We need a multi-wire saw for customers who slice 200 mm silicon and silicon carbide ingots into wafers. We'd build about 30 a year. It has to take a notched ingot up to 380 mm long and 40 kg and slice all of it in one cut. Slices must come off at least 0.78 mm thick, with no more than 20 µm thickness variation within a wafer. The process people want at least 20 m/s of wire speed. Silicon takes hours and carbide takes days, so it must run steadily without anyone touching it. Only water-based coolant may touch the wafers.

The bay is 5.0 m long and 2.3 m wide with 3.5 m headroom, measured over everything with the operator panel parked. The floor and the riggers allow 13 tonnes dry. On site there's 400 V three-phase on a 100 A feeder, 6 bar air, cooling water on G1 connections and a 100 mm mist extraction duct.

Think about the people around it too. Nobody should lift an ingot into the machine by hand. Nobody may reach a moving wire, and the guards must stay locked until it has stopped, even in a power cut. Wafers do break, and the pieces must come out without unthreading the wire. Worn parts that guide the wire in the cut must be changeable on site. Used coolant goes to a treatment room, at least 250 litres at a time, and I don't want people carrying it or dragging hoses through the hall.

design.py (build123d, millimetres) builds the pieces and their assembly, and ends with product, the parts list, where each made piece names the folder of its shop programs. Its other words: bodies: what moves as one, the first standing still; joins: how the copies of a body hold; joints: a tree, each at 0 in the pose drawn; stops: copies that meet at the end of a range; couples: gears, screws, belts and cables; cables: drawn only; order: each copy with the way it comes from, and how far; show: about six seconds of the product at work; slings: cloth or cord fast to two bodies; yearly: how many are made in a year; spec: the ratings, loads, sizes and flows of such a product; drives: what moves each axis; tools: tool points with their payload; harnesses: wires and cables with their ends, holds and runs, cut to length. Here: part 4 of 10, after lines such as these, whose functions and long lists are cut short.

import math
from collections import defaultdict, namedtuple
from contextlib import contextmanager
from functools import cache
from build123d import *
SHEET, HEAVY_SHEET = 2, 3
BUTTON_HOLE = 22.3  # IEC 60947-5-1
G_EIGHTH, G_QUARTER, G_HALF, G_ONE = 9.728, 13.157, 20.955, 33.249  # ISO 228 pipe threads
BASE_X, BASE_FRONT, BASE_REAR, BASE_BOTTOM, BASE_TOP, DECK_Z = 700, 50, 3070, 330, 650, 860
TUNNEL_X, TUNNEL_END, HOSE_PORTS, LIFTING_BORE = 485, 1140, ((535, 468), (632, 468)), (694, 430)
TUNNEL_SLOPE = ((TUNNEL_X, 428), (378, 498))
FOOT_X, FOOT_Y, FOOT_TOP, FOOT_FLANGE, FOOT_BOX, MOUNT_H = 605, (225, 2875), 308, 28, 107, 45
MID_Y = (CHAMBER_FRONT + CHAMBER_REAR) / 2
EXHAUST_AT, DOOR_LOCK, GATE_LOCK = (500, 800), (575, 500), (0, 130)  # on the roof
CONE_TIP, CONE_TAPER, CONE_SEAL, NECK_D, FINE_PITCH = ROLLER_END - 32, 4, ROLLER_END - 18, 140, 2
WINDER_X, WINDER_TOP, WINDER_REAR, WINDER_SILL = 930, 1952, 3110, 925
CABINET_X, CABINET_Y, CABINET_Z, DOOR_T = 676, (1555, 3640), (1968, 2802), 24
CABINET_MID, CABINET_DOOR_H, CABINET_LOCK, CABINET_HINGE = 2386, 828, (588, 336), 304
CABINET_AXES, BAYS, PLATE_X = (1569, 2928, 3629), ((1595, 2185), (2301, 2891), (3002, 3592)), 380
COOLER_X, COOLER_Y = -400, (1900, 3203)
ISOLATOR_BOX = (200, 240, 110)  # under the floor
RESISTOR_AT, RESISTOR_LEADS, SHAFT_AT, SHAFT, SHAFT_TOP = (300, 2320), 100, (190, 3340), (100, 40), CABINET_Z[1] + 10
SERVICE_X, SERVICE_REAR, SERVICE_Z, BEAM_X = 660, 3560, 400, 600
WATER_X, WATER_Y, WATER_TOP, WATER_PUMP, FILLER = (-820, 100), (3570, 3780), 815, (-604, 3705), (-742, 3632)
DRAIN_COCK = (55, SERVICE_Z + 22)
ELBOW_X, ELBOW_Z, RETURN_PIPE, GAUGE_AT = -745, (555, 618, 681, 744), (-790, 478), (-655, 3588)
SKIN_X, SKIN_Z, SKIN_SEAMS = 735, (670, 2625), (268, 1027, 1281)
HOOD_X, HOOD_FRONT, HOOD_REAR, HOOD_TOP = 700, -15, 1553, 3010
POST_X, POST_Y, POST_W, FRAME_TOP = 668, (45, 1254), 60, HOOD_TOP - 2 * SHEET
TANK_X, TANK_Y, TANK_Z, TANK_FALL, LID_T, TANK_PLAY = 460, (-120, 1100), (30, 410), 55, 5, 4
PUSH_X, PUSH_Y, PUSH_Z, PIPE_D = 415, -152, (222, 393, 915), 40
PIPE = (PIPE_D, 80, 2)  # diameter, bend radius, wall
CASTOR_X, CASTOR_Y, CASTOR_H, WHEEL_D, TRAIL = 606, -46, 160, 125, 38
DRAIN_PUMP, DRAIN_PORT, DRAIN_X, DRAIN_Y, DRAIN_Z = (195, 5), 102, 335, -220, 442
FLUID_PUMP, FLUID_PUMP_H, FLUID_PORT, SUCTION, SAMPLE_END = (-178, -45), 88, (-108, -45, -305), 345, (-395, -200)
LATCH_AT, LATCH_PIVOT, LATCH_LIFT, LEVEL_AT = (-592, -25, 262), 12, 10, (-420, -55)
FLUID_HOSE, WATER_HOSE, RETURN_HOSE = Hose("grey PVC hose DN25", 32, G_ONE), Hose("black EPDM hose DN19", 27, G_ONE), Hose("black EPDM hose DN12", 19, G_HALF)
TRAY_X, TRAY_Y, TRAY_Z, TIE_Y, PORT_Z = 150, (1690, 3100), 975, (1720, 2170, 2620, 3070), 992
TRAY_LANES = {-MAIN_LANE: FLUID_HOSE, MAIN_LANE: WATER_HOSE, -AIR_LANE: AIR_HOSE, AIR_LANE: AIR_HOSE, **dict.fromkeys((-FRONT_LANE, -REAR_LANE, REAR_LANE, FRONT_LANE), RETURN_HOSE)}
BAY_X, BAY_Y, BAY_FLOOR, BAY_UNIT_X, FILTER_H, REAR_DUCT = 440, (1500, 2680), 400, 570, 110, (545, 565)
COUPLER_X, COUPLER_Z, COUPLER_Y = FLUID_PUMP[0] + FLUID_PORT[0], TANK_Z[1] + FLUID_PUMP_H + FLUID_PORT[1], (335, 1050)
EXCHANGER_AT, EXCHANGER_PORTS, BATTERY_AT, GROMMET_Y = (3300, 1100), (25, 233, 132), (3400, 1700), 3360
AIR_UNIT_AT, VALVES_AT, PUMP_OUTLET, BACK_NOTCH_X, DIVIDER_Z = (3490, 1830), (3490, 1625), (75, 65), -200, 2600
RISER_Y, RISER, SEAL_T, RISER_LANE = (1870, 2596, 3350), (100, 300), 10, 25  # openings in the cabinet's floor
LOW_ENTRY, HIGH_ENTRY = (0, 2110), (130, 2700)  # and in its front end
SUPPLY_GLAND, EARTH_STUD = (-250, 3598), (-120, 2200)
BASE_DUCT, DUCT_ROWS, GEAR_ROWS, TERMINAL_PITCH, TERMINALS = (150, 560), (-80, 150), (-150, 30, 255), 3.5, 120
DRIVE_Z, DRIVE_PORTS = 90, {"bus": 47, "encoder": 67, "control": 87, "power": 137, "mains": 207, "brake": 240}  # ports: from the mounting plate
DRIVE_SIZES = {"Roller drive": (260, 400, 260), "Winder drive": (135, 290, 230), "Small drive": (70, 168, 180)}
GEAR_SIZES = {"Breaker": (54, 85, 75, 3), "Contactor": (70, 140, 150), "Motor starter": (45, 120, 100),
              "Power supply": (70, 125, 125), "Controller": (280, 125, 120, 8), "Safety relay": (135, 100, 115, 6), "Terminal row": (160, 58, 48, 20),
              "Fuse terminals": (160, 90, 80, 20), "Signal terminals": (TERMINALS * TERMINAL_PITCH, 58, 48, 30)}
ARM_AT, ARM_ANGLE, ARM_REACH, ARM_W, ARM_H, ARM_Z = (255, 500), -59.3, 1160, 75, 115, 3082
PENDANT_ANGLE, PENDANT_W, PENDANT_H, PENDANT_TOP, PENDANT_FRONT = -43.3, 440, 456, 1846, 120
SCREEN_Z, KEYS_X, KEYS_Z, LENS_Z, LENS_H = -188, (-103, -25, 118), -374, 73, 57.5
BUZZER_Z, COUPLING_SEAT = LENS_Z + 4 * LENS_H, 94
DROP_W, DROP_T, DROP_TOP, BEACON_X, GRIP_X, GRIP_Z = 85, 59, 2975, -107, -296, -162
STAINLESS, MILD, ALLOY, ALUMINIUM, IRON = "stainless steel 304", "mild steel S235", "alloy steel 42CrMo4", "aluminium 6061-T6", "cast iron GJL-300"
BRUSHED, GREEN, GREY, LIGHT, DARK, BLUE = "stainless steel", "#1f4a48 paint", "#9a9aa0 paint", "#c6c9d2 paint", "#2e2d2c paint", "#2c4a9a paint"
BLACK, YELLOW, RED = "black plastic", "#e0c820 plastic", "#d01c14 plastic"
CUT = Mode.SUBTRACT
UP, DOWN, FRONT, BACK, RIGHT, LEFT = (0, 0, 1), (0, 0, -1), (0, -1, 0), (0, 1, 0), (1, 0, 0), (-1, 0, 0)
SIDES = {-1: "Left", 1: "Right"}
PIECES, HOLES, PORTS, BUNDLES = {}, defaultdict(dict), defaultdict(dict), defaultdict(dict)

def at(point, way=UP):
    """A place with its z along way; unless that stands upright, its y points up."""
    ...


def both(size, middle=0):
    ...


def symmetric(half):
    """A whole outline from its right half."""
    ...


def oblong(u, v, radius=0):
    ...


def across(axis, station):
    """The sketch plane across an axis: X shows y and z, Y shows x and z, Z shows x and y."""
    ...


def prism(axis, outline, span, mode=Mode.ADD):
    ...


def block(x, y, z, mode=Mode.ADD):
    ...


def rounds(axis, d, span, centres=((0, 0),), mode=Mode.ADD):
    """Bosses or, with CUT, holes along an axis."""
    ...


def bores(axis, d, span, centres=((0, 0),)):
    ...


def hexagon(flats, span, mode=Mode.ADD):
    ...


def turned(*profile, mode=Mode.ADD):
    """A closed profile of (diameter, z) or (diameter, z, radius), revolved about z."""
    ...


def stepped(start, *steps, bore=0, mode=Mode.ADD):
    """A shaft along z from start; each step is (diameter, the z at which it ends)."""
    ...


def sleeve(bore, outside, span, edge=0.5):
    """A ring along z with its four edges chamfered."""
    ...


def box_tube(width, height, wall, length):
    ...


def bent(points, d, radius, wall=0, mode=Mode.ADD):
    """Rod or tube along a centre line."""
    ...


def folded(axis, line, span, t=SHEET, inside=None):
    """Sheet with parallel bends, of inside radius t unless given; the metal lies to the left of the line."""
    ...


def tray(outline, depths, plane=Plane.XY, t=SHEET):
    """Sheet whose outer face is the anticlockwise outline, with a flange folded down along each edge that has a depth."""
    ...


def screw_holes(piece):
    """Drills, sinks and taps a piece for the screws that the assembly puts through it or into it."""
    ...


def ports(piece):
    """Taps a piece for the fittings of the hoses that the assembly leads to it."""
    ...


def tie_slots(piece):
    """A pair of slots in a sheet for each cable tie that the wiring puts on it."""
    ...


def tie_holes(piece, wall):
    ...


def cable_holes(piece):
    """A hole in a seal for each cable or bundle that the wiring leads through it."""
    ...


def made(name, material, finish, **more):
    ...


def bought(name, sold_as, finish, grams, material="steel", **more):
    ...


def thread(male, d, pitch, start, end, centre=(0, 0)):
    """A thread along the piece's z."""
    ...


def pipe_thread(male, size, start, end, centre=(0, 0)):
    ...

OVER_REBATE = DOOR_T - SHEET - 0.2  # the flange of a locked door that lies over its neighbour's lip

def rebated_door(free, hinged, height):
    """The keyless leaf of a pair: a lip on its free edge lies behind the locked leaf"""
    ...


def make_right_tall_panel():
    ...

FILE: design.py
@made("Left tall panel", STAINLESS, BRUSHED)
def make_left_tall_panel():
    with BuildPart() as part:
        add(make_right_tall_panel())
        mirror(about=Plane.YZ, mode=Mode.REPLACE)
    return part.part


@made("Fascia", STAINLESS, BRUSHED)
def make_fascia():
    with BuildPart() as part:
        tray(oblong(both(HOOD_X), (SKIN_Z[1] + 5, HOOD_TOP)), 28, across("Y", HOOD_FRONT))
        screw_holes("Fascia")
    return part.part


@made("Hood roof", STAINLESS, BRUSHED)
def make_hood_roof():
    # Folded down at the back, to the cabinet
    with BuildPart() as part:
        folded("X", [(HOOD_REAR + SHEET, CABINET_Z[1] + 2), (HOOD_REAR + SHEET, FRAME_TOP + SHEET), (15, FRAME_TOP + SHEET)], both(HOOD_X - 5))
        bores("Z", 50, both(5, FRAME_TOP), [ARM_AT])
        bores("Z", 106, both(5, FRAME_TOP), [EXHAUST_AT])
        screw_holes("Hood roof")
    return part.part


# ---------------------------------------------------------------- pendant
ARM_JOINT, PENDANT_JOINT = "support arm top joint 120, friction swivel with stops", "support arm housing coupling 60, friction swivel with stops"
BEACON, GRIP = "light tower 50 mm, 4 segments and buzzer, tube 55, LED 24 V", "enabling grip switch, three positions, with coiled cord"
PENDANT_SECTION = [(PENDANT_W / 2, 10 - PENDANT_FRONT), (PENDANT_W / 2, 55 - PENDANT_FRONT, 10), (165, 55, 15)]


def beacon_lens():
    turned((20, 0), (54, 0), (54, 12), (52, 13), (52, LENS_H), (20, LENS_H))


@bought("Arm joint base", ARM_JOINT, LIGHT, 1800)
def make_arm_joint_base():
    with BuildPart() as part:
        stepped(0, (150, 12), (60, 50), bore=44)
        screw_holes("Arm joint base")
    return part.part


@bought("Arm joint head", ARM_JOINT, LIGHT, 2600)
def make_arm_joint_head():
    with BuildPart() as part:
        middle = ARM_Z - FRAME_TOP - SHEET
        prism("X", oblong(both(ARM_W / 2), both(ARM_H / 2, middle), 8), both(50))
        prism("X", oblong(both(ARM_W / 2 - 4), both(ARM_H / 2 - 4, middle), 4), (50, 150))
        rounds("Z", 74, (12, 20))
        bores("Z", 60.1, (12, 110))
        prism("X", oblong(both(22), (52, 108), 10), (0, 150), CUT)
        screw_holes("Arm joint head")
    return part.part


@made("Arm tube", "aluminium 6063-T6", "#aeb6c6 paint")
def make_arm_tube():
    with BuildPart() as part:
        box_tube(ARM_W, ARM_H, 4, ARM_REACH - 190)
        screw_holes("Arm tube")
    return part.part


@bought("Arm elbow", "support arm elbow 120 to 60, with cover", "#aeb6c6 paint", 2400, "aluminium")
def make_arm_elbow():
    with BuildPart() as part:
        top, low = ARM_H / 2, DROP_TOP - ARM_Z
        prism("Y", [(-140, -top), (-78, -top), (-72, -78), (-52, low), (52, low), (68, -88), (68, -55, 6), (-2, top, 6), (-140, top)], both(ARM_W / 2 + 1))
        prism("X", oblong(both(ARM_W / 2 - 4), both(top - 4), 4), (-220, -140))
        prism("Z", oblong(both(DROP_W / 2 - 4), both(DROP_T / 2 - 4), 4), (low - 60, low))
        bent([(-150, 0, 0), (0, 0, 0), (0, 0, low - 60)], 32, 60, mode=CUT)
        bores("X", 32, (-220, -160))
        bores("X", 15, (-160, -150))  # cable clamp
        screw_holes("Arm elbow")
    return part.part


@made("Drop tube", "aluminium 6063-T6", "#aeb6c6 paint")
def make_drop_tube():
    with BuildPart() as part:
        box_tube(DROP_W, DROP_T, 4, DROP_TOP - PENDANT_TOP - 2)
        screw_holes("Drop tube")
    return part.part


@bought("Coupling spigot", PENDANT_JOINT, LIGHT, 500)
def make_coupling_spigot():
    with BuildPart() as part:
        prism("Z", oblong(both(DROP_W / 2 - 4), both(DROP_T / 2 - 4), 4), (0.2, 62))
        stepped(-26, (60, -18.1), (48, 0.2))
        bores("Z", 28, (-26, 62))
        screw_holes("Coupling spigot")
    return part.part


@bought("Coupling ring", PENDANT_JOINT, LIGHT, 500)
def make_coupling_ring():
    with BuildPart() as part:
        prism("Z", oblong(both(66), both(47), 10), (-18, -6))
        rounds("Z", COUPLING_SEAT - 0.2, (-6, 0))
        bores("Z", 48.1, (-18, 0))
        block(both(42), both(14), (-50, -18))  # a bridge clamps the cables
        block(both(34), both(14), (-40, -18), CUT)
        bores("Z", 15, (-50, -40))
        screw_holes("Coupling ring")
    return part.part


@made("Pendant housing", "aluminium A356", LIGHT)
def make_pendant_housing():
    # Its top lies on z = 0, under the drop tube; it is open toward -y.
    with BuildPart() as part:
        prism("Z", symmetric(PENDANT_SECTION), (-PENDANT_H, 0))
        prism("Z", symmetric([(PENDANT_W / 2 - 6, 10 - PENDANT_FRONT), (PENDANT_W / 2 - 6, 53 - PENDANT_FRONT, 6), (161, 49, 10)]), (6 - PENDANT_H, -6), CUT)
        for s in SIDES:
            for z in (-20, 20 - PENDANT_H):
                block((s * (PENDANT_W / 2 - 26), s * (PENDANT_W / 2 - 3)), (10 - PENDANT_FRONT, 50 - PENDANT_FRONT), both(15, z))
        bores("Z", COUPLING_SEAT, (-6, 0))
        bores("Z", BUTTON_HOLE, (-PENDANT_H, 0), [(BEACON_X, 0)])
        screw_holes("Pendant housing")
    return part.part


@made("Pendant front", ALUMINIUM, "#d4d9e4 paint")
def make_pendant_front():
    with BuildPart() as part:
        prism("Z", oblong(both(PENDANT_W / 2), (-PENDANT_H, 0), 3), (-10, 0))
        prism("Z", oblong(both(155), both(121, SCREEN_Z), 4), (-10, 0), CUT)
        prism("Z", oblong(both(154), both(47, KEYS_Z), 4), (-2, 0), CUT)
        bores("Z", BUTTON_HOLE, (-10, 0), [(x, KEYS_Z) for x in KEYS_X])
        screw_holes("Pendant front")
    return part.part


@bought("Touch panel", "touch panel 15 inch, rear mounted, 24 V 40 W", "white plastic", 3800, "glass")
def make_touch_panel():
    with BuildPart() as part:
        prism("Z", oblong(both(154.5), both(120.5), 4), (0, 7))
        block(both(175), both(138), (-3, 0))
        block(both(155), both(120), (-52, -3))
        screw_holes("Touch panel")
    return part.part


@bought("Start button", "lit push button 22 mm, green, 24 V", "#3c7a44 plastic", 40, "PA6", threads=[thread(True, 22, 1.5, 0, -20)])
def make_start_button():
    with BuildPart() as part:
        stepped(-45, (20, -20), (22, 0), (30, 9), (22, 12))
    return part.part


@bought("Override knob", "rotary override encoder 22 mm, knob 38, 24 V", "aluminium", 70, "aluminium", threads=[thread(True, 22, 1.5, 0, -20)])
def make_override_knob():
    with BuildPart() as part:
        turned((0, -40), (20, -40), (20, -20), (22, -20), (22, 0), (38, 0), (38, 20, 3), (0, 20))
    return part.part


@bought("Beacon stem", BEACON, BLACK, 150, "PC", threads=[thread(True, 22, 1.5, 0, -16), thread(True, 20, 1.5, BUZZER_Z, BUZZER_Z + 15)])
def make_beacon_stem():
    with BuildPart() as part:
        stepped(-16, (22, 0), (26, 56), (54, LENS_Z), (20, BUZZER_Z + 15))
    return part.part


@bought("Blue lens", BEACON, "#7f78c8 plastic", 60, "PC")
def make_blue_lens():
    with BuildPart() as part:
        beacon_lens()
    return part.part


@bought("Green lens", BEACON, "#80bc88 plastic", 60, "PC")
def make_green_lens():
    with BuildPart() as part:
        beacon_lens()
    return part.part


@bought("Amber lens", BEACON, "#dcb080 plastic", 60, "PC")
def make_amber_lens():
    with BuildPart() as part:
        beacon_lens()
    return part.part


@bought("Red lens", BEACON, "#dc7880 plastic", 60, "PC")
def make_red_lens():
    with BuildPart() as part:
        beacon_lens()
    return part.part


@bought("Buzzer", BEACON, BLACK, 90, "PC", threads=[thread(False, 20, 1.5, 0, 18)])
def make_buzzer():
    with BuildPart() as part:
        turned((0, 18), (20, 18), (20, 0), (54, 0), (54, 71, 3), (0, 71))
    return part.part


@made("Grip holder", STAINLESS, BRUSHED)
def make_grip_holder():
    with BuildPart() as part:
        folded("Y", [(GRIP_X - 38, GRIP_Z - SHEET), (-PENDANT_W / 2 - SHEET, GRIP_Z - SHEET), (-PENDANT_W / 2 - SHEET, GRIP_Z - 85)], (-PENDANT_FRONT + 2, 60 - PENDANT_FRONT))
        prism("Z", oblong(both(11, GRIP_X), (-PENDANT_FRONT - 20, 42 - PENDANT_FRONT), 10), both(5, GRIP_Z), CUT)
        screw_holes("Grip holder")
    return part.part


CORD_HOOK = ([(-10, 0, 0), (-10, 0, -105), (10, 0, -105), (10, 0, 0)], 4, 6)

@made("Cord hook", STAINLESS, BRUSHED)
def make_cord_hook():
    with BuildPart() as part:
        bent(*CORD_HOOK)
    return part.part


@bought("Enabling grip", GRIP, YELLOW, 220, "PA6")
def make_enabling_grip():
    with BuildPart() as part:
        ribs = [(d, 50 + 9 * k + dz) for k in range(8) for d, dz in ((29, 0), (32, 4.5))]
        turned((0, -22), (14, -22), (21, 0), (46, 0), (46, 26, 3), (29, 30), *ribs, (29, 124), (38, 136), (38, 156, 6), (0, 160))
    return part.part


@bought("Grip cord", GRIP, "black rubber", 300, "rubber")
def make_grip_cord():
    with BuildPart() as part:
        low, y = -PENDANT_H - 108, 31 - PENDANT_FRONT
        bent([(GRIP_X, y, GRIP_Z - 22), (GRIP_X, y, low), (BEACON_X, 0, low), (BEACON_X, 0, -PENDANT_H)], 20, 90)
    return part.part


# ---------------------------------------------------------------- cabinet
def mounting_plate():
    prism("Z", oblong(both(292), both(365), 5), (0, HEAVY_SHEET))


def drive_plate():
    mounting_plate()
    prism("Z", oblong(both(222), (-400, -272), 10), (0, HEAVY_SHEET), CUT)  # the motors' cables pass here


def shaft_opening(z):
    prism("Z", oblong(*[both(size / 2 + 0.1, middle) for size, middle in zip(SHAFT, SHAFT_AT)], 4), both(5, z), CUT)


def riser_opening(y, span):
    prism("Z", oblong(both(RISER[0] / 2), both(RISER[1] / 2, y), 20), span, CUT)


def cable_seal(piece, openings=(0,)):
    """Foam rubber that shuts openings of the cabinet round their cables."""
    prism("Z", oblong(both(RISER[0] / 2 + 15), (openings[0] - RISER[1] / 2 - 15, openings[-1] + RISER[1] / 2 + 15), 20), (0, SEAL_T))
    cable_holes(piece)


def drive_case(width, height, depth):
    """A book-size drive: back on z = 0, lugs and terminals above and below, a display on its front."""
    block(both(width / 2), both(height / 2), (0, 4))
    block(both(width / 2), both(height / 2 - 16), (4, depth - 4))
    block(both(25), both(20, height / 5), (depth - 4, depth))
    for e, names in ((-1, ["encoder", "power"]), (1, ["bus", "control", "power"])):
        for name in names + ["mains", "brake"][:1 + (e > 0)] * (depth > DRIVE_PORTS["mains"] + 40):
            block(both(24), (0, e * (height / 2 - 8)), both(9, DRIVE_PORTS[name]))


def rail_device(width, height, depth, poles=1):
    """Switchgear that clips on a top-hat rail 35 along x."""
    prism("X", symmetric([(height / 2, 3), (height / 2, 0.7 * depth), (22.5, 0.7 * depth), (22.5, depth)]), both(width / 2))
    prism("X", symmetric([(15, 3), (15, 6.5), (17.5, 6.5), (17.5, 7.5)]), both(width / 2), CUT)
    for k in range(1, poles):
        block(both(0.3, width * (k / poles - 0.5)), both(height / 2), (0.6 * depth, depth), CUT)


ISOLATOR = "main switch disconnector 3 poles, 400 V 125 A, in a steel box 200 x 240 x 110, lockable handle"
CABINET_INSIDE = (CABINET_Y[0] + SHEET, CABINET_Y[1] - SHEET)


@made("Cabinet floor", MILD, LIGHT)
def make_cabinet_floor():
    with BuildPart() as part:
        tray(oblong(both(CABINET_X - SHEET), (-CABINET_INSIDE[1], -CABINET_INSIDE[0])), 32, Plane(at((0, 0, CABINET_Z[0]), DOWN)), HEAVY_SHEET)
        for y in RISER_Y:
            riser_opening(y, both(5, CABINET_Z[0]))
        bores("Z", 50.3, both(5, CABINET_Z[0]), [SUPPLY_GLAND])
        shaft_opening(CABINET_Z[0])
        screw_holes("Cabinet floor")
    return part.part


@made("Cabinet roof", MILD, LIGHT)
def make_cabinet_roof():
    with BuildPart() as part:
        tray(oblong(both(CABINET_X - SHEET), CABINET_INSIDE), 32, across("Z", CABINET_Z[1]))
        for y in COOLER_Y:
            prism("Z", oblong(both(150, COOLER_X), both(245, y), 10), both(5, CABINET_Z[1]), CUT)
        shaft_opening(CABINET_Z[1])
        bores("Z", 40, both(5, CABINET_Z[1]), [(x, RESISTOR_AT[1]) for x in both(RESISTOR_LEADS, RESISTOR_AT[0])])
        screw_holes("Cabinet roof")
    return part.part


@made("Cabinet front end", MILD, LIGHT)
def make_cabinet_front_end():
    with BuildPart() as part:
        block(both(CABINET_X), CABINET_Z, (-SHEET, 0))
        for x, z in (LOW_ENTRY, HIGH_ENTRY):  # cables to the hood
            prism("Z", oblong(both(RISER[1] / 2, x), both(RISER[0] / 2, z), 20), (-SHEET, 0), CUT)
    return part.part


@made("Cabinet rear end", MILD, LIGHT)
def make_cabinet_rear_end():
    with BuildPart() as part:
        block(both(CABINET_X), CABINET_Z, (-SHEET, 0))
        screw_holes("Cabinet rear end")
    return part.part


@made("Cabinet side", MILD, LIGHT)
def make_cabinet_side():
    with BuildPart() as part:
        block(both(SHEET / 2), CABINET_INSIDE, CABINET_Z)
        for bay in BAYS:
            prism("X", oblong(bay, both(380, CABINET_MID), 8), both(SHEET), CUT)
    return part.part


@made("Cabinet rail", MILD, LIGHT)
def make_cabinet_rail():
    with BuildPart() as part:
        box_tube(40, 40, 4, CABINET_INSIDE[1] - CABINET_INSIDE[0])
        tie_holes("Cabinet rail", 4)
        screw_holes("Cabinet rail")
    return part.part


@made("Cabinet door", MILD, "#b9bdca paint")
def make_cabinet_door():
    with BuildPart() as part:
        tray(oblong((-690, 2), both(CABINET_DOOR_H / 2)), (DOOR_T, DOOR_T, DOOR_T, OVER_REBATE))  # the hinge's axis lies over x = 0
        bores("Z", BUTTON_HOLE, both(3), [(-CABINET_LOCK[0], y) for y in both(CABINET_LOCK[1])])
    return part.part


@made("Plain cabinet door", MILD, "#b9bdca paint")
def make_plain_cabinet_door():
    with BuildPart() as part:
        rebated_door(-666, 2, CABINET_DOOR_H)
    return part.part


@bought("Door seal", "self-adhesive hollow EPDM door seal 8 x 28, 2.7 m", "black rubber", 240, "rubber EPDM")
def make_door_seal():
    # Round each opening of the cabinet, as the shut door squeezes it
    with BuildPart() as part:
        width = BAYS[0][1] - BAYS[0][0]
        for edge, mode in ((6, Mode.ADD), (-2, CUT)):
            prism("Z", oblong(both(width / 2 + edge), both(380 + edge), 10 + edge), (0, DOOR_T - 0.5), mode)
    return part.part


@made("Main drive plate", "galvanised steel DX51D", "zinc steel")
def make_main_drive_plate():
    with BuildPart() as part:
        drive_plate()
        tie_slots("Main drive plate")
        screw_holes("Main drive plate")
    return part.part


@made("Axis drive plate", "galvanised steel DX51D", "zinc steel")
def make_axis_drive_plate():
    with BuildPart() as part:
        drive_plate()
        tie_slots("Axis drive plate")
        screw_holes("Axis drive plate")
    return part.part


@made("Switchgear plate", "galvanised steel DX51D", "zinc steel")
def make_switchgear_plate():
    with BuildPart() as part:
        mounting_plate()
        tie_slots("Switchgear plate")
        screw_holes("Switchgear plate")
    return part.part


@bought("Roof cooler", "roof air-water heat exchanger 2500 W, 625 x 400 x 190, 400 V", "#dcdcde paint", 19000)
def make_roof_cooler():
    with BuildPart() as part:
        prism("Z", oblong(both(200), both(312), 8), (0, 190))
        screw_holes("Roof cooler")
        ports("Roof cooler")
    return part.part


@bought("Roller drive", "servo drive 15 kW with brake chopper, 400 V, 37 A, 260 x 400 x 260", DARK, 16000)
def make_roller_drive():
    with BuildPart() as part:
        drive_case(*DRIVE_SIZES["Roller drive"])
        screw_holes("Roller drive")
    return part.part


@bought("Winder drive", "servo drive 7.5 kW, 400 V, 17 A, 135 x 290 x 230", DARK, 5500)
def make_winder_drive():
    with BuildPart() as part:
        drive_case(*DRIVE_SIZES["Winder drive"])
        screw_holes("Winder drive")
    return part.part


@bought("Small drive", "servo drive 0.75 kW, 400 V, 3.5 A, 70 x 168 x 180", DARK, 1600)
def make_small_drive():
    with BuildPart() as part:
        drive_case(*DRIVE_SIZES["Small drive"])
        screw_holes("Small drive")
    return part.part


@bought("Top hat rail", "top-hat rail 35 x 7.5, 500 long", "zinc steel", 170)
def make_top_hat_rail():
    with BuildPart() as part:
        prism("X", symmetric([(13.5, 0), (13.5, 6.5), (17.5, 6.5), (17.5, 7.5), (12.5, 7.5), (12.5, 1)]), both(250))
    return part.part


@bought("Wiring duct", "slotted wiring duct 40 x 60, 500 long", "grey plastic", 250, "PVC")
def make_wiring_duct():
    # Its fingers are broken out where wires leave it
    exits = [place.position for place, _ in BUNDLES["Wiring duct"].values()]
    with BuildPart() as part:
        prism("X", symmetric([(20, 0), (20, 8), (18, 8), (18, 2)]), both(250))
        with Locations(*[(x, y, 34) for x, y in grid(range(-240, 241, 20), both(19)) if not any(abs(way.X - x) < 13 and way.Y * y > 0 for way in exits)]):
            Box(10, 2, 52)
        screw_holes("Wiring duct")
    return part.part


ISOLATOR_CABLE = 31 - ISOLATOR_BOX[2]  # its way through the box, from the lid


@bought("Isolator", ISOLATOR, LIGHT, 3200)
def make_isolator():
    # Hangs under the cabinet, with its handle 1850 above the floor
    with BuildPart() as part:
        width, height, depth = ISOLATOR_BOX
        low, high = both(height / 2)
        prism("Z", oblong(both(width / 2), (low, high), 4), (-depth, 0))
        rounds("Y", 50, (high, high + 8), [(0, ISOLATOR_CABLE)])
        for d, span in ((50.3, (low, low + HEAVY_SHEET)), (56, (low + HEAVY_SHEET, low + 60))):
            bores("Y", d, span, [(0, ISOLATOR_CABLE)])
        bores("Z", 12.1, (-40, 0))
        screw_holes("Isolator")
    return part.part


@bought("Braking resistor", "twin braking resistor in a cage, 2 x 12 ohm, each 2 kW and 50 kW for 2 s, 800 V", "zinc steel", 9000)
def make_braking_resistor():
    # On the roof; takes the 40 kJ that roller and spool of each side give back at every reversal
    with BuildPart() as part:
        prism("Z", oblong(both(150), both(245), 5), (30, 150))
        for y, half in ((-220, 15), (0, 35), (220, 15)):  # feet and terminal box
            block(both(140), both(half, y), (0, 30))
        for k in range(-7, 8):
            block(both(130), both(5, 30 * k), (145, 150), CUT)
        screw_holes("Braking resistor")
    return part.part


@made("Hose shaft", MILD, LIGHT)
def make_hose_shaft():
    # Welded tight through floor and roof: the coolers' hoses pass the cabinet inside it, and a leak runs out below
    with BuildPart() as part:
        box_tube(*SHAFT, 2, SHAFT_TOP - CABINET_Z[0])
    return part.part


@bought("Isolator handle", ISOLATOR, RED, 80, "PA6")
def make_isolator_handle():
    with BuildPart() as part:
        stepped(-39.9, (12, 3), (76, 14))
        prism("Z", oblong(both(9), both(42), 6), (14, 40))
    return part.part


@bought("Breaker", "circuit breaker 3 poles, 400 V, electronic trip 8 to 40 A, rail clip", "white plastic", 360, "PA6")
def make_breaker():
    with BuildPart() as part:
        rail_device(*GEAR_SIZES["Breaker"])
    return part.part


@bought("Contactor", "safety contactor 3 poles, 400 V 95 A, box terminals with two clamping points, coil 24 V, rail clip", "grey plastic", 1700, "PA6")
def make_contactor():
    with BuildPart() as part:
        rail_device(*GEAR_SIZES["Contactor"])
    return part.part


@bought("Motor starter", "motor starter 400 V, 1.25 to 5 A, coil 24 V, rail clip", "grey plastic", 600, "PA6")
def make_motor_starter():
    with BuildPart() as part:
        rail_device(*GEAR_SIZES["Motor starter"])
    return part.part


@bought("Power supply", "power supply 400 V to 24 V 20 A, rail clip", "aluminium", 1200, "aluminium")
def make_power_supply():
    with BuildPart() as part:
        rail_device(*GEAR_SIZES["Power supply"])
    return part.part


@bought("Controller", "motion controller with 64 inputs and outputs, 24 V, rail clip", DARK, 1500, "PC")
def make_controller():
    with BuildPart() as part:
        rail_device(*GEAR_SIZES["Controller"])
    return part.part


@bought("Safety relay", "safety controller with standstill monitor, 24 V, rail clip", YELLOW, 400, "PA6")
def make_safety_relay():
    with BuildPart() as part:
        rail_device(*GEAR_SIZES["Safety relay"])
    return part.part


@bought("Terminal row", "row of 14 feed-through terminals 2.5 mm2 and 6 earth terminals 16 mm2, rail clip", "grey plastic", 320, "PA6")
def make_terminal_row():
    with BuildPart() as part:
        rail_device(*GEAR_SIZES["Terminal row"])
    return part.part


# ---------------------------------------------------------------- service unit
WATER_PUMP_UNIT = "immersion pump 40 L/min, 3 bar, with motor 550 W, 400 V"


def service_cover():
    # Stands on the service beam and props the cabinet's end
    tray(oblong((WINDER_REAR + 8, SERVICE_REAR), (SERVICE_Z, CABINET_Z[0])), (85, 40, 85, 40), across("X", SERVICE_X), HEAVY_SHEET)


def finned_motor(d, span):
    """An induction motor along z, with its fan cowl at the upper end."""
    cowl = span[1] - 0.4 * d
    turned((0, span[0]), (0.84 * d, span[0]), (0.84 * d, cowl), (d, cowl), (d, span[1], 0.14 * d), (0, span[1]))
    with Locations((0, 0, (span[0] + cowl) / 2 + 4)):
        with PolarLocations(0.44 * d, 20, 9):
            Box(0.09 * d, 3, cowl - span[0] - 8)


@made("Service beam plate", MILD, LIGHT)
def make_service_beam_plate():
    with BuildPart() as part:
        prism("Z", oblong(both(70), (-35, 135), 5), (0, 12))
        screw_holes("Service beam plate")
    return part.part


@made("Service beam", MILD, LIGHT)
def make_service_beam():
    with BuildPart() as part:
        box_tube(70, 70, 5, 558)
        screw_holes("Service beam")
    return part.part


@made("Service cross beam", MILD, LIGHT)
def make_service_cross_beam():
    with BuildPart() as part:
        box_tube(70, 70, 5, -2 * WATER_X[0])
    return part.part


@made("Lashing tab", MILD, LIGHT)
def make_lashing_tab():
    with BuildPart() as part:
        prism("Z", oblong((-75, 52), both(40), 6), (-12, 0))
        bores("Z", 18, (-12, 0), [(35, 0)])
    return part.part


@made("Right service cover", STAINLESS, BRUSHED)
def make_right_service_cover():
    with BuildPart() as part:
        service_cover()
        bores("X", 46, both(5, SERVICE_X), [(y, BATTERY_AT[1]) for y in both(35, BATTERY_AT[0])])
        screw_holes("Right service cover")
    return part.part


@made("Left service cover", STAINLESS, BRUSHED)
def make_left_service_cover():
    with BuildPart() as part:
        service_cover()
        mirror(about=Plane.YZ, mode=Mode.REPLACE)
        prism("X", oblong(both(16, VALVES_AT[0]), both(62, VALVES_AT[1]), 8), both(5, -SERVICE_X), CUT)
        prism("X", oblong(both(22, GROMMET_Y), (ELBOW_Z[0] - 22, ELBOW_Z[-1] + 22), 15), both(5, -SERVICE_X), CUT)
        screw_holes("Left service cover")
    return part.part


@made("Service back", STAINLESS, BRUSHED)
def make_service_back():
    with BuildPart() as part:
        prism("Z", oblong(both(SERVICE_X - 8), (WATER_TOP + 20, CABINET_Z[0] - 8), 3), (0, SHEET))
        for k in range(8):  # vents
            for x in both(250):
                prism("Z", oblong(both(150, x), both(4, 1700 + 24 * k), 3), (0, SHEET), CUT)
        prism("Z", oblong(both(110, -BACK_NOTCH_X), (WATER_TOP - 20, WATER_TOP + 120), 30), (0, SHEET), CUT)  # for the pump's hose
        screw_holes("Service back")
    return part.part


@made("Hose grommet", "rubber EPDM", "black rubber")
def make_hose_grommet():
    # Holds the four jacket returns where they leave the cover
    with BuildPart() as part:
        prism("Z", oblong(both(42), (ELBOW_Z[0] - 42, ELBOW_Z[-1] + 42), 10), (0, 6))
        bores("Z", RETURN_HOSE.d, (0, 6), [(0, z) for z in ELBOW_Z])
    return part.part


@made("Hose tray", STAINLESS, BRUSHED)
def make_hose_tray():
    # Carries the hoses through the winder frame, each tied through a pair of slots
    with BuildPart() as part:
        folded("Y", [(-TRAY_X, TRAY_Z + 50), (-TRAY_X, TRAY_Z), (TRAY_X, TRAY_Z), (TRAY_X, TRAY_Z + 50)], TRAY_Y)
        with BuildSketch(across("Z", TRAY_Z)):
            with Locations(*[(x, y) for lane, line in TRAY_LANES.items() for x in both(line.d / 2 + 2, lane) for y in TIE_Y]):
                SlotOverall(14, 4, rotation=90)
        extrude(amount=SHEET, mode=CUT)
        screw_holes("Hose tray")
    return part.part


WATER_SECTION = [(WATER_X[0], WATER_TOP - 4), (WATER_X[0], SERVICE_Z, 6), (WATER_X[1], SERVICE_Z, 6), (WATER_X[1], WATER_TOP - 4)]


@made("Water tank shell", STAINLESS, BRUSHED)
def make_water_tank_shell():
    with BuildPart() as part:
        folded("Y", [p[:2] for p in WATER_SECTION], (WATER_Y[0] + HEAVY_SHEET, WATER_Y[1] - HEAVY_SHEET), HEAVY_SHEET)
        bores("X", 22, both(5, WATER_X[0]), [(sum(WATER_Y) / 2 - DRAIN_COCK[0], DRAIN_COCK[1])])
        screw_holes("Water tank shell")
    return part.part


@made("Water tank front", STAINLESS, BRUSHED)
def make_water_tank_front():
    with BuildPart() as part:
        prism("Y", WATER_SECTION, (WATER_Y[0], WATER_Y[0] + HEAVY_SHEET))
        bores("Y", 22, both(5, WATER_Y[0]), [(ELBOW_X, z) for z in ELBOW_Z])
        bores("Y", 31, both(5, WATER_Y[0]), [RETURN_PIPE])
    return part.part


@made("Water tank back", STAINLESS, BRUSHED)
def make_water_tank_back():
    with BuildPart() as part:
        prism("Y", WATER_SECTION, (WATER_Y[1] - HEAVY_SHEET, WATER_Y[1]))
    return part.part


@made("Water tank lid", STAINLESS, BRUSHED)
def make_water_tank_lid():
    with BuildPart() as part:
        prism("Z", oblong(WATER_X, WATER_Y, 3), (WATER_TOP - 4, WATER_TOP))
        bores("Z", 92, both(5, WATER_TOP), [WATER_PUMP])
        bores("Z", 82, both(5, WATER_TOP), [FILLER])
        bores("Z", G_QUARTER, both(5, WATER_TOP), [GAUGE_AT])
        screw_holes("Water tank lid")
    return part.part


@made("Filler neck", STAINLESS, BRUSHED, threads=[thread(False, 80, FINE_PITCH, 0, 22)])
def make_filler_neck():
    with BuildPart() as part:
        sleeve(80, 104, (0, 22), 1)
    return part.part


@made("Port bar", STAINLESS, BRUSHED, threads=[pipe_thread(False, G_HALF, 0, 15, (0, z)) for z in ELBOW_Z])
def make_port_bar():
    # Four ports G1/2, ISO 228, behind the tank's wall
    with BuildPart() as part:
        block(both(20), (ELBOW_Z[0] - 20, ELBOW_Z[-1] + 20), (0, 15))
        bores("Z", G_HALF, (0, 15), [(0, z) for z in ELBOW_Z])
    return part.part


@made("Drain boss", STAINLESS, BRUSHED, threads=[pipe_thread(False, G_HALF, 0, 15)])
def make_drain_boss():
    # Port G1/2, ISO 228, behind the tank's wall
    with BuildPart() as part:
        stepped(0, (32, 15), bore=G_HALF)
    return part.part


RETURN_PIPE_L, REDUCER_L = WATER_Y[0] - BASE_REAR + 20, 32


@made("Return pipe", STAINLESS, BRUSHED)
def make_return_pipe():
    # Brings the rollers' water back to the tank.
    with BuildPart() as part:
        stepped(0, (35, RETURN_PIPE_L), bore=31)
    return part.part


@made("Return reducer", STAINLESS, BRUSHED)
def make_return_reducer():
    # Closes the return pipe behind the skirt
    with BuildPart() as part:
        turned((8, 0), (35, 0, -0.5), (35, REDUCER_L, -1.5), (8, REDUCER_L))
        ports("Return reducer")
    return part.part


@bought("Filler cap", "filler cap with breather, M80 x 2", BLACK, 200, "PA6", threads=[thread(True, 80, 2, 0, -24)])
def make_filler_cap():
    with BuildPart() as part:
        stepped(-24, (80, 0), (108, 45), (122, 70))
        rounds("Z", 52, (70, 108), [(-20, 20)])
    return part.part


@bought("Level gauge", "sight level gauge 320", "white plastic", 250, "PC")
def make_level_gauge():
    with BuildPart() as part:
        prism("Z", oblong(both(20), both(160), 8), (0, 18))
        prism("Z", oblong(both(8), both(125), 6), (15, 18), CUT)
        screw_holes("Level gauge")
    return part.part


@bought("Drain cock", "mini ball valve G1/2", "nickel", 180, "brass", threads=[pipe_thread(True, G_HALF, 0, -14)])
def make_drain_cock():
    with BuildPart() as part:
        stepped(-14, (G_HALF, 0), (30, 14), (34, 48), (28, 75), bore=12)
        rounds("Y", 16, (14, 42), [(0, 31)])
    return part.part


@bought("Water elbow", "elbow hose fitting G1/2 with shut-off", "brass", 160, "brass", threads=[pipe_thread(True, G_HALF, 0, -14)])
def make_water_elbow():
    with BuildPart() as part:
        stepped(-14, (G_HALF, 0), (30, 10), (24, 50), (20, 95))
        rounds("Y", 30, (-32, 14), [(0, 32)])
        bores("Z", 8, (-14, 95))
    return part.part


@bought("Water pump case", WATER_PUMP_UNIT, "#5080c8 paint", 11000)
def make_water_pump_case():
    with BuildPart() as part:
        stepped(-300, (90, 0), (140, 10), (84, 200))
        finned_motor(124, (200, 445))
        prism("X", oblong(both(36), (220, 305), 10), (-112, -45))
        rounds("Z", 20, (195, 220), [(-92, 0)])  # cable gland
        block((0, PUMP_OUTLET[0]), both(23), both(23, PUMP_OUTLET[1]))  # outlet
        bores("Z", 14.2, (-300, 400))
        screw_holes("Water pump case")
        ports("Water pump case")
    return part.part


@bought("Water pump rotor", WATER_PUMP_UNIT, "steel", 2000)
def make_water_pump_rotor():
    with BuildPart() as part:
        stepped(-315, (80, -300.2), (14, 399.8))
    return part.part


@bought("Pressure gauge", "pressure gauge 100, 0 to 6 bar, on a stand G1/4, side port M5", BRUSHED, 600, STAINLESS, threads=[pipe_thread(True, G_QUARTER, 0, -10)])
def make_pressure_gauge():
    with BuildPart() as part:
        stepped(-10, (G_QUARTER, 0), (20, 215))
        block(both(11), both(11), both(11, PUMP_OUTLET[1]))
        rounds("X", 100, both(16), [(0, 260)])
        ports("Pressure gauge")
    return part.part


@bought("Heat exchanger", "brazed plate heat exchanger 110 x 524 with fixing strap, 40 plates, ports G1 and G1/2", BRUSHED, 11000, STAINLESS)
def make_heat_exchanger():
    with BuildPart() as part:
        across_ports, along_ports, mouth = EXCHANGER_PORTS
        prism("Z", oblong(both(55), both(262), 20), (0, 105))
        block(both(20), both(290), (0, 4))
        rounds("Z", 42, (105, mouth), [(x, y) for x in both(across_ports) for y in both(along_ports)])
        screw_holes("Heat exchanger")
        ports("Heat exchanger")
    return part.part


@bought("Water battery", "cooling water distributor G1, three circuits G1/2, two with control valves 24 V 8 W on one M12 socket", "brass", 5200, "brass")
def make_water_battery():
    with BuildPart() as part:
        prism("Z", oblong(both(95), both(50), 5), (0, 60))
        rounds("Z", 42, (-25, 0), [(x, 0) for x in both(35)])
        rounds("Y", 40, (50, 115), [(x, 30) for x in both(45)])  # valve coils
        screw_holes("Water battery")
        ports("Water battery")
    return part.part


@bought("Flow meter", "vortex flow and temperature meter G1, 10 to 150 L/min, 24 V", BRUSHED, 450, STAINLESS, threads=[pipe_thread(True, G_ONE, 0, -15)])
def make_flow_meter():
    with BuildPart() as part:
        stepped(-15, (G_ONE, 0), (42, 100))
        hexagon(46, (0, 14))
        block(both(14), (0, 36), (30, 80))
        ports("Flow meter")
    return part.part


@bought("Check valve", "non-return valve G1, stainless", BRUSHED, 380, STAINLESS, threads=[pipe_thread(True, G_ONE, 0, -15)])
def make_check_valve():
    with BuildPart() as part:
        stepped(-15, (G_ONE, 0), (44, 70))
        hexagon(46, (0, 14))
        ports("Check valve")
    return part.part


@bought("Fluid filter", "in-line coolant filter 100 um, 200 L/min, 140 x 620, ports G1", BRUSHED, 9000, STAINLESS)
def make_fluid_filter():
    with BuildPart() as part:
        rounds("X", 140, both(280), [(0, FILTER_H)])
        rounds("X", 165, (240, 280), [(0, FILTER_H)])  # lid clamp
        rounds("X", 44, both(310), [(0, FILTER_H)])
        block(both(230), both(30), (0, 6))
        block(both(190), both(10), (6, 45))
        screw_holes("Fluid filter")
        ports("Fluid filter")
    return part.part


@bought("Grease pump", "grease pump 2 L, outlet G1/8, 24 V 30 W", "grey plastic", 4500, "PA6")
def make_grease_pump():
    with BuildPart() as part:
        block(both(105), both(60), (0, 6))
        prism("Z", oblong(both(80), both(75), 15), (6, 130))
        rounds("Z", 140, (130, 300))
        screw_holes("Grease pump")
        ports("Grease pump")
    return part.part


@bought("Air unit", "filter regulator G1/2 with shut-off valve and gauge", "aluminium", 1400, "aluminium")
def make_air_unit():
    with BuildPart() as part:
        block(both(60), both(22), (0, 4))
        block(both(35), both(25), (4, 62))
        rounds("Y", 44, (-105, 70), [(0, 34)])
        screw_holes("Air unit")
        ports("Air unit")
    return part.part


@bought("Valve terminal", "valve terminal, 6 valves 5/2, 24 V", "aluminium", 1100, "aluminium")
def make_valve_terminal():
    with BuildPart() as part:
        block(both(45), both(85), (0, 22))
        for k in range(6):
            block(both(40), both(8, 20 * k - 50), (22, 58))
        screw_holes("Valve terminal")
        ports("Valve terminal")
    return part.part


# ---------------------------------------------------------------- trolley
SWIVEL_CASTOR, FIXED_CASTOR = "swivel castor with brake, 125 x 37, stainless, plate 100 x 85, 200 kg", "fixed castor 125 x 37, stainless, plate 100 x 85, 200 kg"
DRAIN_PUMP_UNIT, FLUID_PUMP_UNIT = "coolant immersion pump 200 L/min, flanged outlet, with motor 750 W, 400 V", "self-priming coolant pump 150 L/min, 4 bar, with motor 2.2 kW, 400 V"
BALL_VALVE = "ball valve G1 with wing handle, stainless"


def castor_fork(trail):
    """The plate's top lies on z = 0, the axle along y."""
    axle = WHEEL_D / 2 - CASTOR_H
    prism("Z", oblong(both(50), both(42.5), 8), (-4, 0))
    rounds("Z", 64, (-20, -4))
    prism("Y", [(-32, -20), (trail - 16, axle - 14, 8), (trail + 16, axle - 14, 8), (max(trail, 14) + 18, -20)], both(24))
    block(both(100), both(21), (-CASTOR_H, -25), CUT)
    rounds("Y", 12, both(28), [(trail, axle)])


def castor_wheel():
    turned((12.1, -20.9), (30, -20.9), (34, -8), (92, -8), (98, -18.5), (WHEEL_D, -18.5, 8), (WHEEL_D, 18.5, 8), (98, 18.5), (92, 8), (34, 8), (30, 20.9), (12.1, 20.9))


@made("Tank shell", STAINLESS, BRUSHED)
def make_tank_shell():
    with BuildPart() as part:
        top = TANK_Z[1] - LID_T
        folded("X", [(TANK_Y[0], top), (TANK_Y[0], TANK_Z[0]), (TANK_Y[1], TANK_Z[0] + TANK_FALL), (TANK_Y[1], top)], both(TANK_X - HEAVY_SHEET), HEAVY_SHEET)
    return part.part


@made("Tank side", STAINLESS, BRUSHED)
def make_tank_side():
    with BuildPart() as part:
        top = TANK_Z[1] - LID_T
        prism("X", [(TANK_Y[0], top), (TANK_Y[0], TANK_Z[0], 6), (TANK_Y[1], TANK_Z[0] + TANK_FALL, 6), (TANK_Y[1], top)], both(HEAVY_SHEET / 2))
    return part.part


@made("Tank lid", STAINLESS, BRUSHED)
def make_tank_lid():
    with BuildPart() as part:
        prism("Z", oblong(both(TANK_X), TANK_Y, 3), (TANK_Z[1] - LID_T, TANK_Z[1]))
        prism("Z", oblong(both(300), (MID_Y - 130, TANK_Y[1] - 80), 30), both(LID_T, TANK_Z[1]), CUT)  # return and cleaning opening
        bores("Z", 132, both(LID_T, TANK_Z[1]), [DRAIN_PUMP])
        bores("Z", 44, both(LID_T, TANK_Z[1]), [(FLUID_PUMP[0], FLUID_PUMP[1] + SUCTION)])
        bores("Z", 22, both(LID_T, TANK_Z[1]), [LEVEL_AT])
        screw_holes("Tank lid")
    return part.part


PUSH_BAR = ([(-PUSH_X, 0, PUSH_Z[0] - 5), (-PUSH_X, 0, PUSH_Z[2]), (PUSH_X, 0, PUSH_Z[2]), (PUSH_X, 0, PUSH_Z[0] - 5)], *PIPE)


@made("Push bar", STAINLESS, "chrome")
def make_push_bar():
    with BuildPart() as part:
        bent(*PUSH_BAR)
    return part.part


@made("Push bar lug", STAINLESS, BRUSHED)
def make_push_bar_lug():
    with BuildPart() as part:
        prism("Z", symmetric([(32, -30, 8), (36, TANK_Y[0] - PUSH_Y)]), (-6, 0))
        bores("Z", PIPE_D + 0.2, (-6, 0))
    return part.part


@made("Castor bracket", STAINLESS, BRUSHED)
def make_castor_bracket():
    # A channel that stands out from the tank's wall along x.
    with BuildPart() as part:
        folded("X", [(-65, 135), (-65, 0), (65, 0), (65, 135)], (0, 196), 5)
        prism("Y", [(12, 135), (196, 44), (196, 135)], both(65), CUT)
        bores("Y", 16, both(65), [(58, 62)])
        screw_holes("Castor bracket")
    return part.part


@bought("Swivel castor fork", SWIVEL_CASTOR, BRUSHED, 890, STAINLESS)
def make_swivel_castor_fork():
    with BuildPart() as part:
        castor_fork(TRAIL)
        prism("Y", [(50, -20), (50, -25), (112, -36), (112, -31)], both(20))  # brake pedal
        screw_holes("Swivel castor fork")
    return part.part


@bought("Swivel castor wheel", SWIVEL_CASTOR, "grey plastic", 305, "PA6")
def make_swivel_castor_wheel():
    with BuildPart() as part:
        castor_wheel()
    return part.part


@bought("Fixed castor fork", FIXED_CASTOR, BRUSHED, 600, STAINLESS)
def make_fixed_castor_fork():
    with BuildPart() as part:
        castor_fork(0)
        screw_holes("Fixed castor fork")
    return part.part


@bought("Fixed castor wheel", FIXED_CASTOR, "grey plastic", 305, "PA6")
def make_fixed_castor_wheel():
    with BuildPart() as part:
        castor_wheel()
    return part.part


@made("Trolley guide", "UHMW-PE", BLACK)
def make_trolley_guide():
    with BuildPart() as part:
        prism("Y", symmetric([(480, 0), (480, 10), (420, TUNNEL_X - TANK_X - TANK_PLAY)]), both(20))
        screw_holes("Trolley guide")
    return part.part


@made("Splash liner", STAINLESS, BRUSHED)
def make_splash_liner():
    # Covers the base beside the drain pump.
    with BuildPart() as part:
        neck, high = TUNNEL_SLOPE[1]
        folded("Z", [(neck - SHEET, TUNNEL_END - 5), (neck - SHEET, BASE_FRONT - 2 * SHEET), (BASE_X, BASE_FRONT - 2 * SHEET)], (385, BASE_TOP))
        prism("Y", [(0, FOOT_TOP), (TUNNEL_X, FOOT_TOP), *TUNNEL_SLOPE, (0, high)], (0, TUNNEL_END), CUT)
        bores("Y", 72, (0, BASE_FRONT), HOSE_PORTS)
        screw_holes("Splash liner")
    return part.part


@made("Latch post", STAINLESS, BRUSHED)
def make_latch_post():
    with BuildPart() as part:
        prism("X", [(-70, CASTOR_H + 5 - LATCH_AT[2]), (15, CASTOR_H + 5 - LATCH_AT[2]), (15, 18, 12), (-25, 18, 12)], (5.2, 15.2))
        screw_holes("Latch post")
    return part.part


@made("Latch hook", STAINLESS, BRUSHED)
def make_latch_hook():
    with BuildPart() as part:
        prism("X", [(-78, 30), (6, -55, 4), (47, -14), (47, -7), (80, -7), (65.4, -39), (73, -39), (112, -5, 1), (-10, 30)], both(5))
        bores("X", LATCH_PIVOT, both(5))
    return part.part


@made("Latch pedal", STAINLESS, BRUSHED)
def make_latch_pedal():
    with BuildPart() as part:
        prism("Z", oblong(both(36), (-88, -14), 4), (30, 33))
    return part.part


@bought("Latch pivot", "shoulder screw 12 x 10, M10", BRUSHED, 30, STAINLESS, threads=[thread(True, 10, 1.5, 0, -10)])
def make_latch_pivot():
    with BuildPart() as part:
        stepped(-10, (10, 0), (LATCH_PIVOT - 0.06, 10.4), (24, 18))  # shoulder f9
        hexagon(6, (13, 18), CUT)
    return part.part


@made("Latch keeper", STAINLESS, BRUSHED)
def make_latch_keeper():
    with BuildPart() as part:
        neck = FOOT_Y[0] - FOOT_BOX - LATCH_AT[1] - 68.5
        prism("X", [(-12, 0), (8, 0), (8, neck + 3.6), (16, neck), (16, neck + 6), (10, neck + 14), (-12, neck + 14, 3)], both(7.5))  # the barb is undercut, so that a pull doesn't lift the hook
        screw_holes("Latch keeper")
    return part.part


@bought("Drain pump case", DRAIN_PUMP_UNIT, BLUE, 15000)
def make_drain_pump_case():
    with BuildPart() as part:
        stepped(-335, (130, -270), (60, 0), (180, 10), (110, 70), (160, 82))
        finned_motor(174, (82, 350))
        rounds("Y", 50, (-92, 0), [(0, DRAIN_Z - TANK_Z[1])])
        prism("Y", oblong(both(44), both(26, DRAIN_Z - TANK_Z[1]), 20), (-DRAIN_PORT, -86))
        bores("Y", PIPE_D - 4, (-DRAIN_PORT, -60), [(0, DRAIN_Z - TANK_Z[1])])
        bores("Z", 19.2, (-335, 300))
        screw_holes("Drain pump case")
    return part.part


@bought("Drain pump rotor", DRAIN_PUMP_UNIT, "steel", 3000)
def make_drain_pump_rotor():
    with BuildPart() as part:
        stepped(-350, (110, -335.2), (19, 299.8))
    return part.part


@bought("Fluid pump case", FLUID_PUMP_UNIT, "#28347c paint", 21000)
def make_fluid_pump_case():
    # The cowl's end lies on z = 0, the volute below; y points up.
    with BuildPart() as part:
        finned_motor(170, (-260, 0))
        stepped(-380, (170, -310), (100, -260))
        block(both(78), (-FLUID_PUMP_H, 10 - FLUID_PUMP_H), (-300, -265))
        block(both(45), (-FLUID_PUMP_H, -40), (-300, -100))
        prism("Y", oblong(both(48), (-190, -95), 8), (60, 124))
        rounds("Y", 42, (-FLUID_PUMP_H - 330, 0), [(0, -SUCTION)])  # suction pipe
        outlets = (FLUID_PUMP[1] - COUPLER_Y[0], FLUID_PORT[2])
        block((-152, 0), (-72, -18), outlets)
        bores("Z", PIPE_D - 4, outlets, [FLUID_PORT[:2]])
        bores("Z", 28.2, (-380, -3.8))
        screw_holes("Fluid pump case")
    return part.part


@bought("Fluid pump rotor", FLUID_PUMP_UNIT, "steel", 1500)
def make_fluid_pump_rotor():
    with BuildPart() as part:
        stepped(-369.8, (28, -4))
    return part.part


@made("Pipe flange", STAINLESS, BRUSHED)
def make_pipe_flange():
    with BuildPart() as part:
        prism("Z", oblong(both(44), both(26), 20), (0, 8))
        bores("Z", PIPE_D + 0.2, (0, 8))
        screw_holes("Pipe flange")
    return part.part


DRAIN_PIPE = ([(DRAIN_PUMP[0], DRAIN_PUMP[1] - DRAIN_PORT, DRAIN_Z), (DRAIN_PUMP[0], DRAIN_Y, DRAIN_Z), (DRAIN_X, DRAIN_Y, DRAIN_Z)], *PIPE)
SAMPLE_PIPE = ([(COUPLER_X, FLUID_PUMP[1] - FLUID_PORT[2], COUPLER_Z), (COUPLER_X, SAMPLE_END[1], COUPLER_Z), (*SAMPLE_END, COUPLER_Z)], *PIPE)


@made("Drain pipe", STAINLESS, "chrome")
def make_drain_pipe():
    with BuildPart() as part:
        bent(*DRAIN_PIPE)
    return part.part


@made("Sample pipe", STAINLESS, "chrome")
def make_sample_pipe():
    with BuildPart() as part:
        bent(*SAMPLE_PIPE)
    return part.part


@made("Supply pipe", STAINLESS, BRUSHED)
def make_supply_pipe():
    # From the pump to the coupling, which closes as the trolley docks
    with BuildPart() as part:
        stepped(0, (PIPE_D, COUPLER_Y[1] - COUPLER_Y[0]), bore=PIPE_D - 4)
    return part.part


@made("Pipe stay", STAINLESS, BRUSHED)
def make_pipe_stay():
    with BuildPart() as part:
        prism("Z", symmetric([(35, TANK_Z[1] - COUPLER_Z), (35, 18, 4)]), (0, 5))
        x, y = COUPLER_X + BASE_DUCT[0], BASE_DUCT[1] - COUPLER_Z  # the docking connector
        prism("Z", [(-30, TANK_Z[1] - COUPLER_Z), (-30, 0), (x + 45, y + 45, 10), (x - 45, y + 45, 10), (x - 45, TANK_Z[1] - COUPLER_Z)], (0, 5))
        bores("Z", 50.3, (0, 5), [(x, y)])
        bores("Z", PIPE_D + 0.2, (0, 5))
        block(both(PIPE_D / 2 + 0.1), (0, 18), (0, 5), CUT)
    return part.part


@bought("Docking plug", "self-closing docking coupling DN25, plug with weld end", BRUSHED, 300, STAINLESS)
def make_docking_plug():
    with BuildPart() as part:
        turned((0, 0), (44, 0), (44, 20, -2), (32, 20), (32, 60, -4), (0, 60))
    return part.part

@bought("Docking socket", "self-closing docking coupling DN25, socket G1, floats 6 mm", BRUSHED, 520, STAINLESS, threads=[pipe_thread(True, G_ONE, 0, -15)])
def make_docking_socket():
    with BuildPart() as part:
        turned((0, -15), (G_ONE, -15), (G_ONE, 0), (52, 0), (52, 65, -1), (32.2, 65, -5), (32.2, 28), (0, 28))
        hexagon(55, (0, 14))
    return part.part


@made("Drip spout", STAINLESS, BRUSHED)
def make_drip_spout():
    # Leads the winders' drips over the tank's opening
    with BuildPart() as part:
        stepped(-30, (25, 160), bore=22)
    return part.part


@bought("Pipe cap", "cam coupling DN25 with dust cap, weld end", GREY, 400, STAINLESS)
def make_pipe_cap():
    with BuildPart() as part:
        stepped(0, (44, 14), (54, 24), (48, 62))
        block(both(3), (20, 50), (26, 32))
    return part.part


@bought("Drain coupling", "cam coupling DN40 with locking pin, weld end to G1", GREY, 1600, STAINLESS, threads=[pipe_thread(False, G_ONE, 140, 155)])
def make_drain_coupling():
    with BuildPart() as part:
        turned((30, 0), (58, 0), (62, 40), (86, 44), (86, 100), (62, 112), (58, 155), (G_ONE, 155), (G_ONE, 138), (30, 138))
        for s in SIDES:
            rounds("Y", 6, (s * 40, s * 94), [(0, 75)])
            rounds("Y", 10, (s * 90, s * 96), [(0, 75)])
    return part.part


@bought("Drain valve body", BALL_VALVE, BRUSHED, 600, STAINLESS, threads=[pipe_thread(True, G_ONE, -14, 0), pipe_thread(False, G_ONE, 85, 100)])
def make_drain_valve_body():
    with BuildPart() as part:
        stepped(-14, (G_ONE, 0), (40, 25), (54, 75), (40, 100))
        hexagon(44, (0, 18))
        hexagon(44, (82, 100))
        stepped(-14, (25, 84), (G_ONE, 100), mode=CUT)
        bores("Y", 32.1, (-18, 30), [(0, 50)])
    return part.part


@bought("Drain valve plug", BALL_VALVE, GREY, 150, STAINLESS)
def make_drain_valve_plug():
    with BuildPart() as part:
        rounds("Y", 32, (-17.9, 30), [(0, 50)])
        rounds("Y", 14, (30, 34), [(0, 50)])
        block(both(24), (34, 40), both(14, 50))
        bores("X", 22, both(16), [(0, 50)])
    return part.part


@bought("Claw coupling", "claw coupling G1", "#a8a060 paint", 220, "brass", threads=[pipe_thread(True, G_ONE, -14, 0)])
def make_claw_coupling():
    with BuildPart() as part:
        stepped(-14, (G_ONE, 0), (38, 36), (52, 50), bore=22)
        for s in SIDES:
            prism("X", [(s * 20, 44), (s * 31, 44), (s * 31, 72), (s * 18, 72), (s * 18, 65), (s * 25, 65), (s * 25, 50), (s * 20, 50)], both(10))
    return part.part


@made("Box stand", STAINLESS, BRUSHED)
def make_box_stand():
    with BuildPart() as part:
        folded("Z", [(-92, -25), (-92, -108), (82, -108)], (TANK_Z[1], 735), HEAVY_SHEET)
        prism("X", [(-25, TANK_Z[1] + 25), (-58, TANK_Z[1] + 80), (-58, 735), (-25, 735)], both(5, -92), CUT)
        prism("Y", oblong(both(55, 25), both(18, 665), 8), both(5, -108), CUT)  # cables leave the junction box's back
        screw_holes("Box stand")
    return part.part
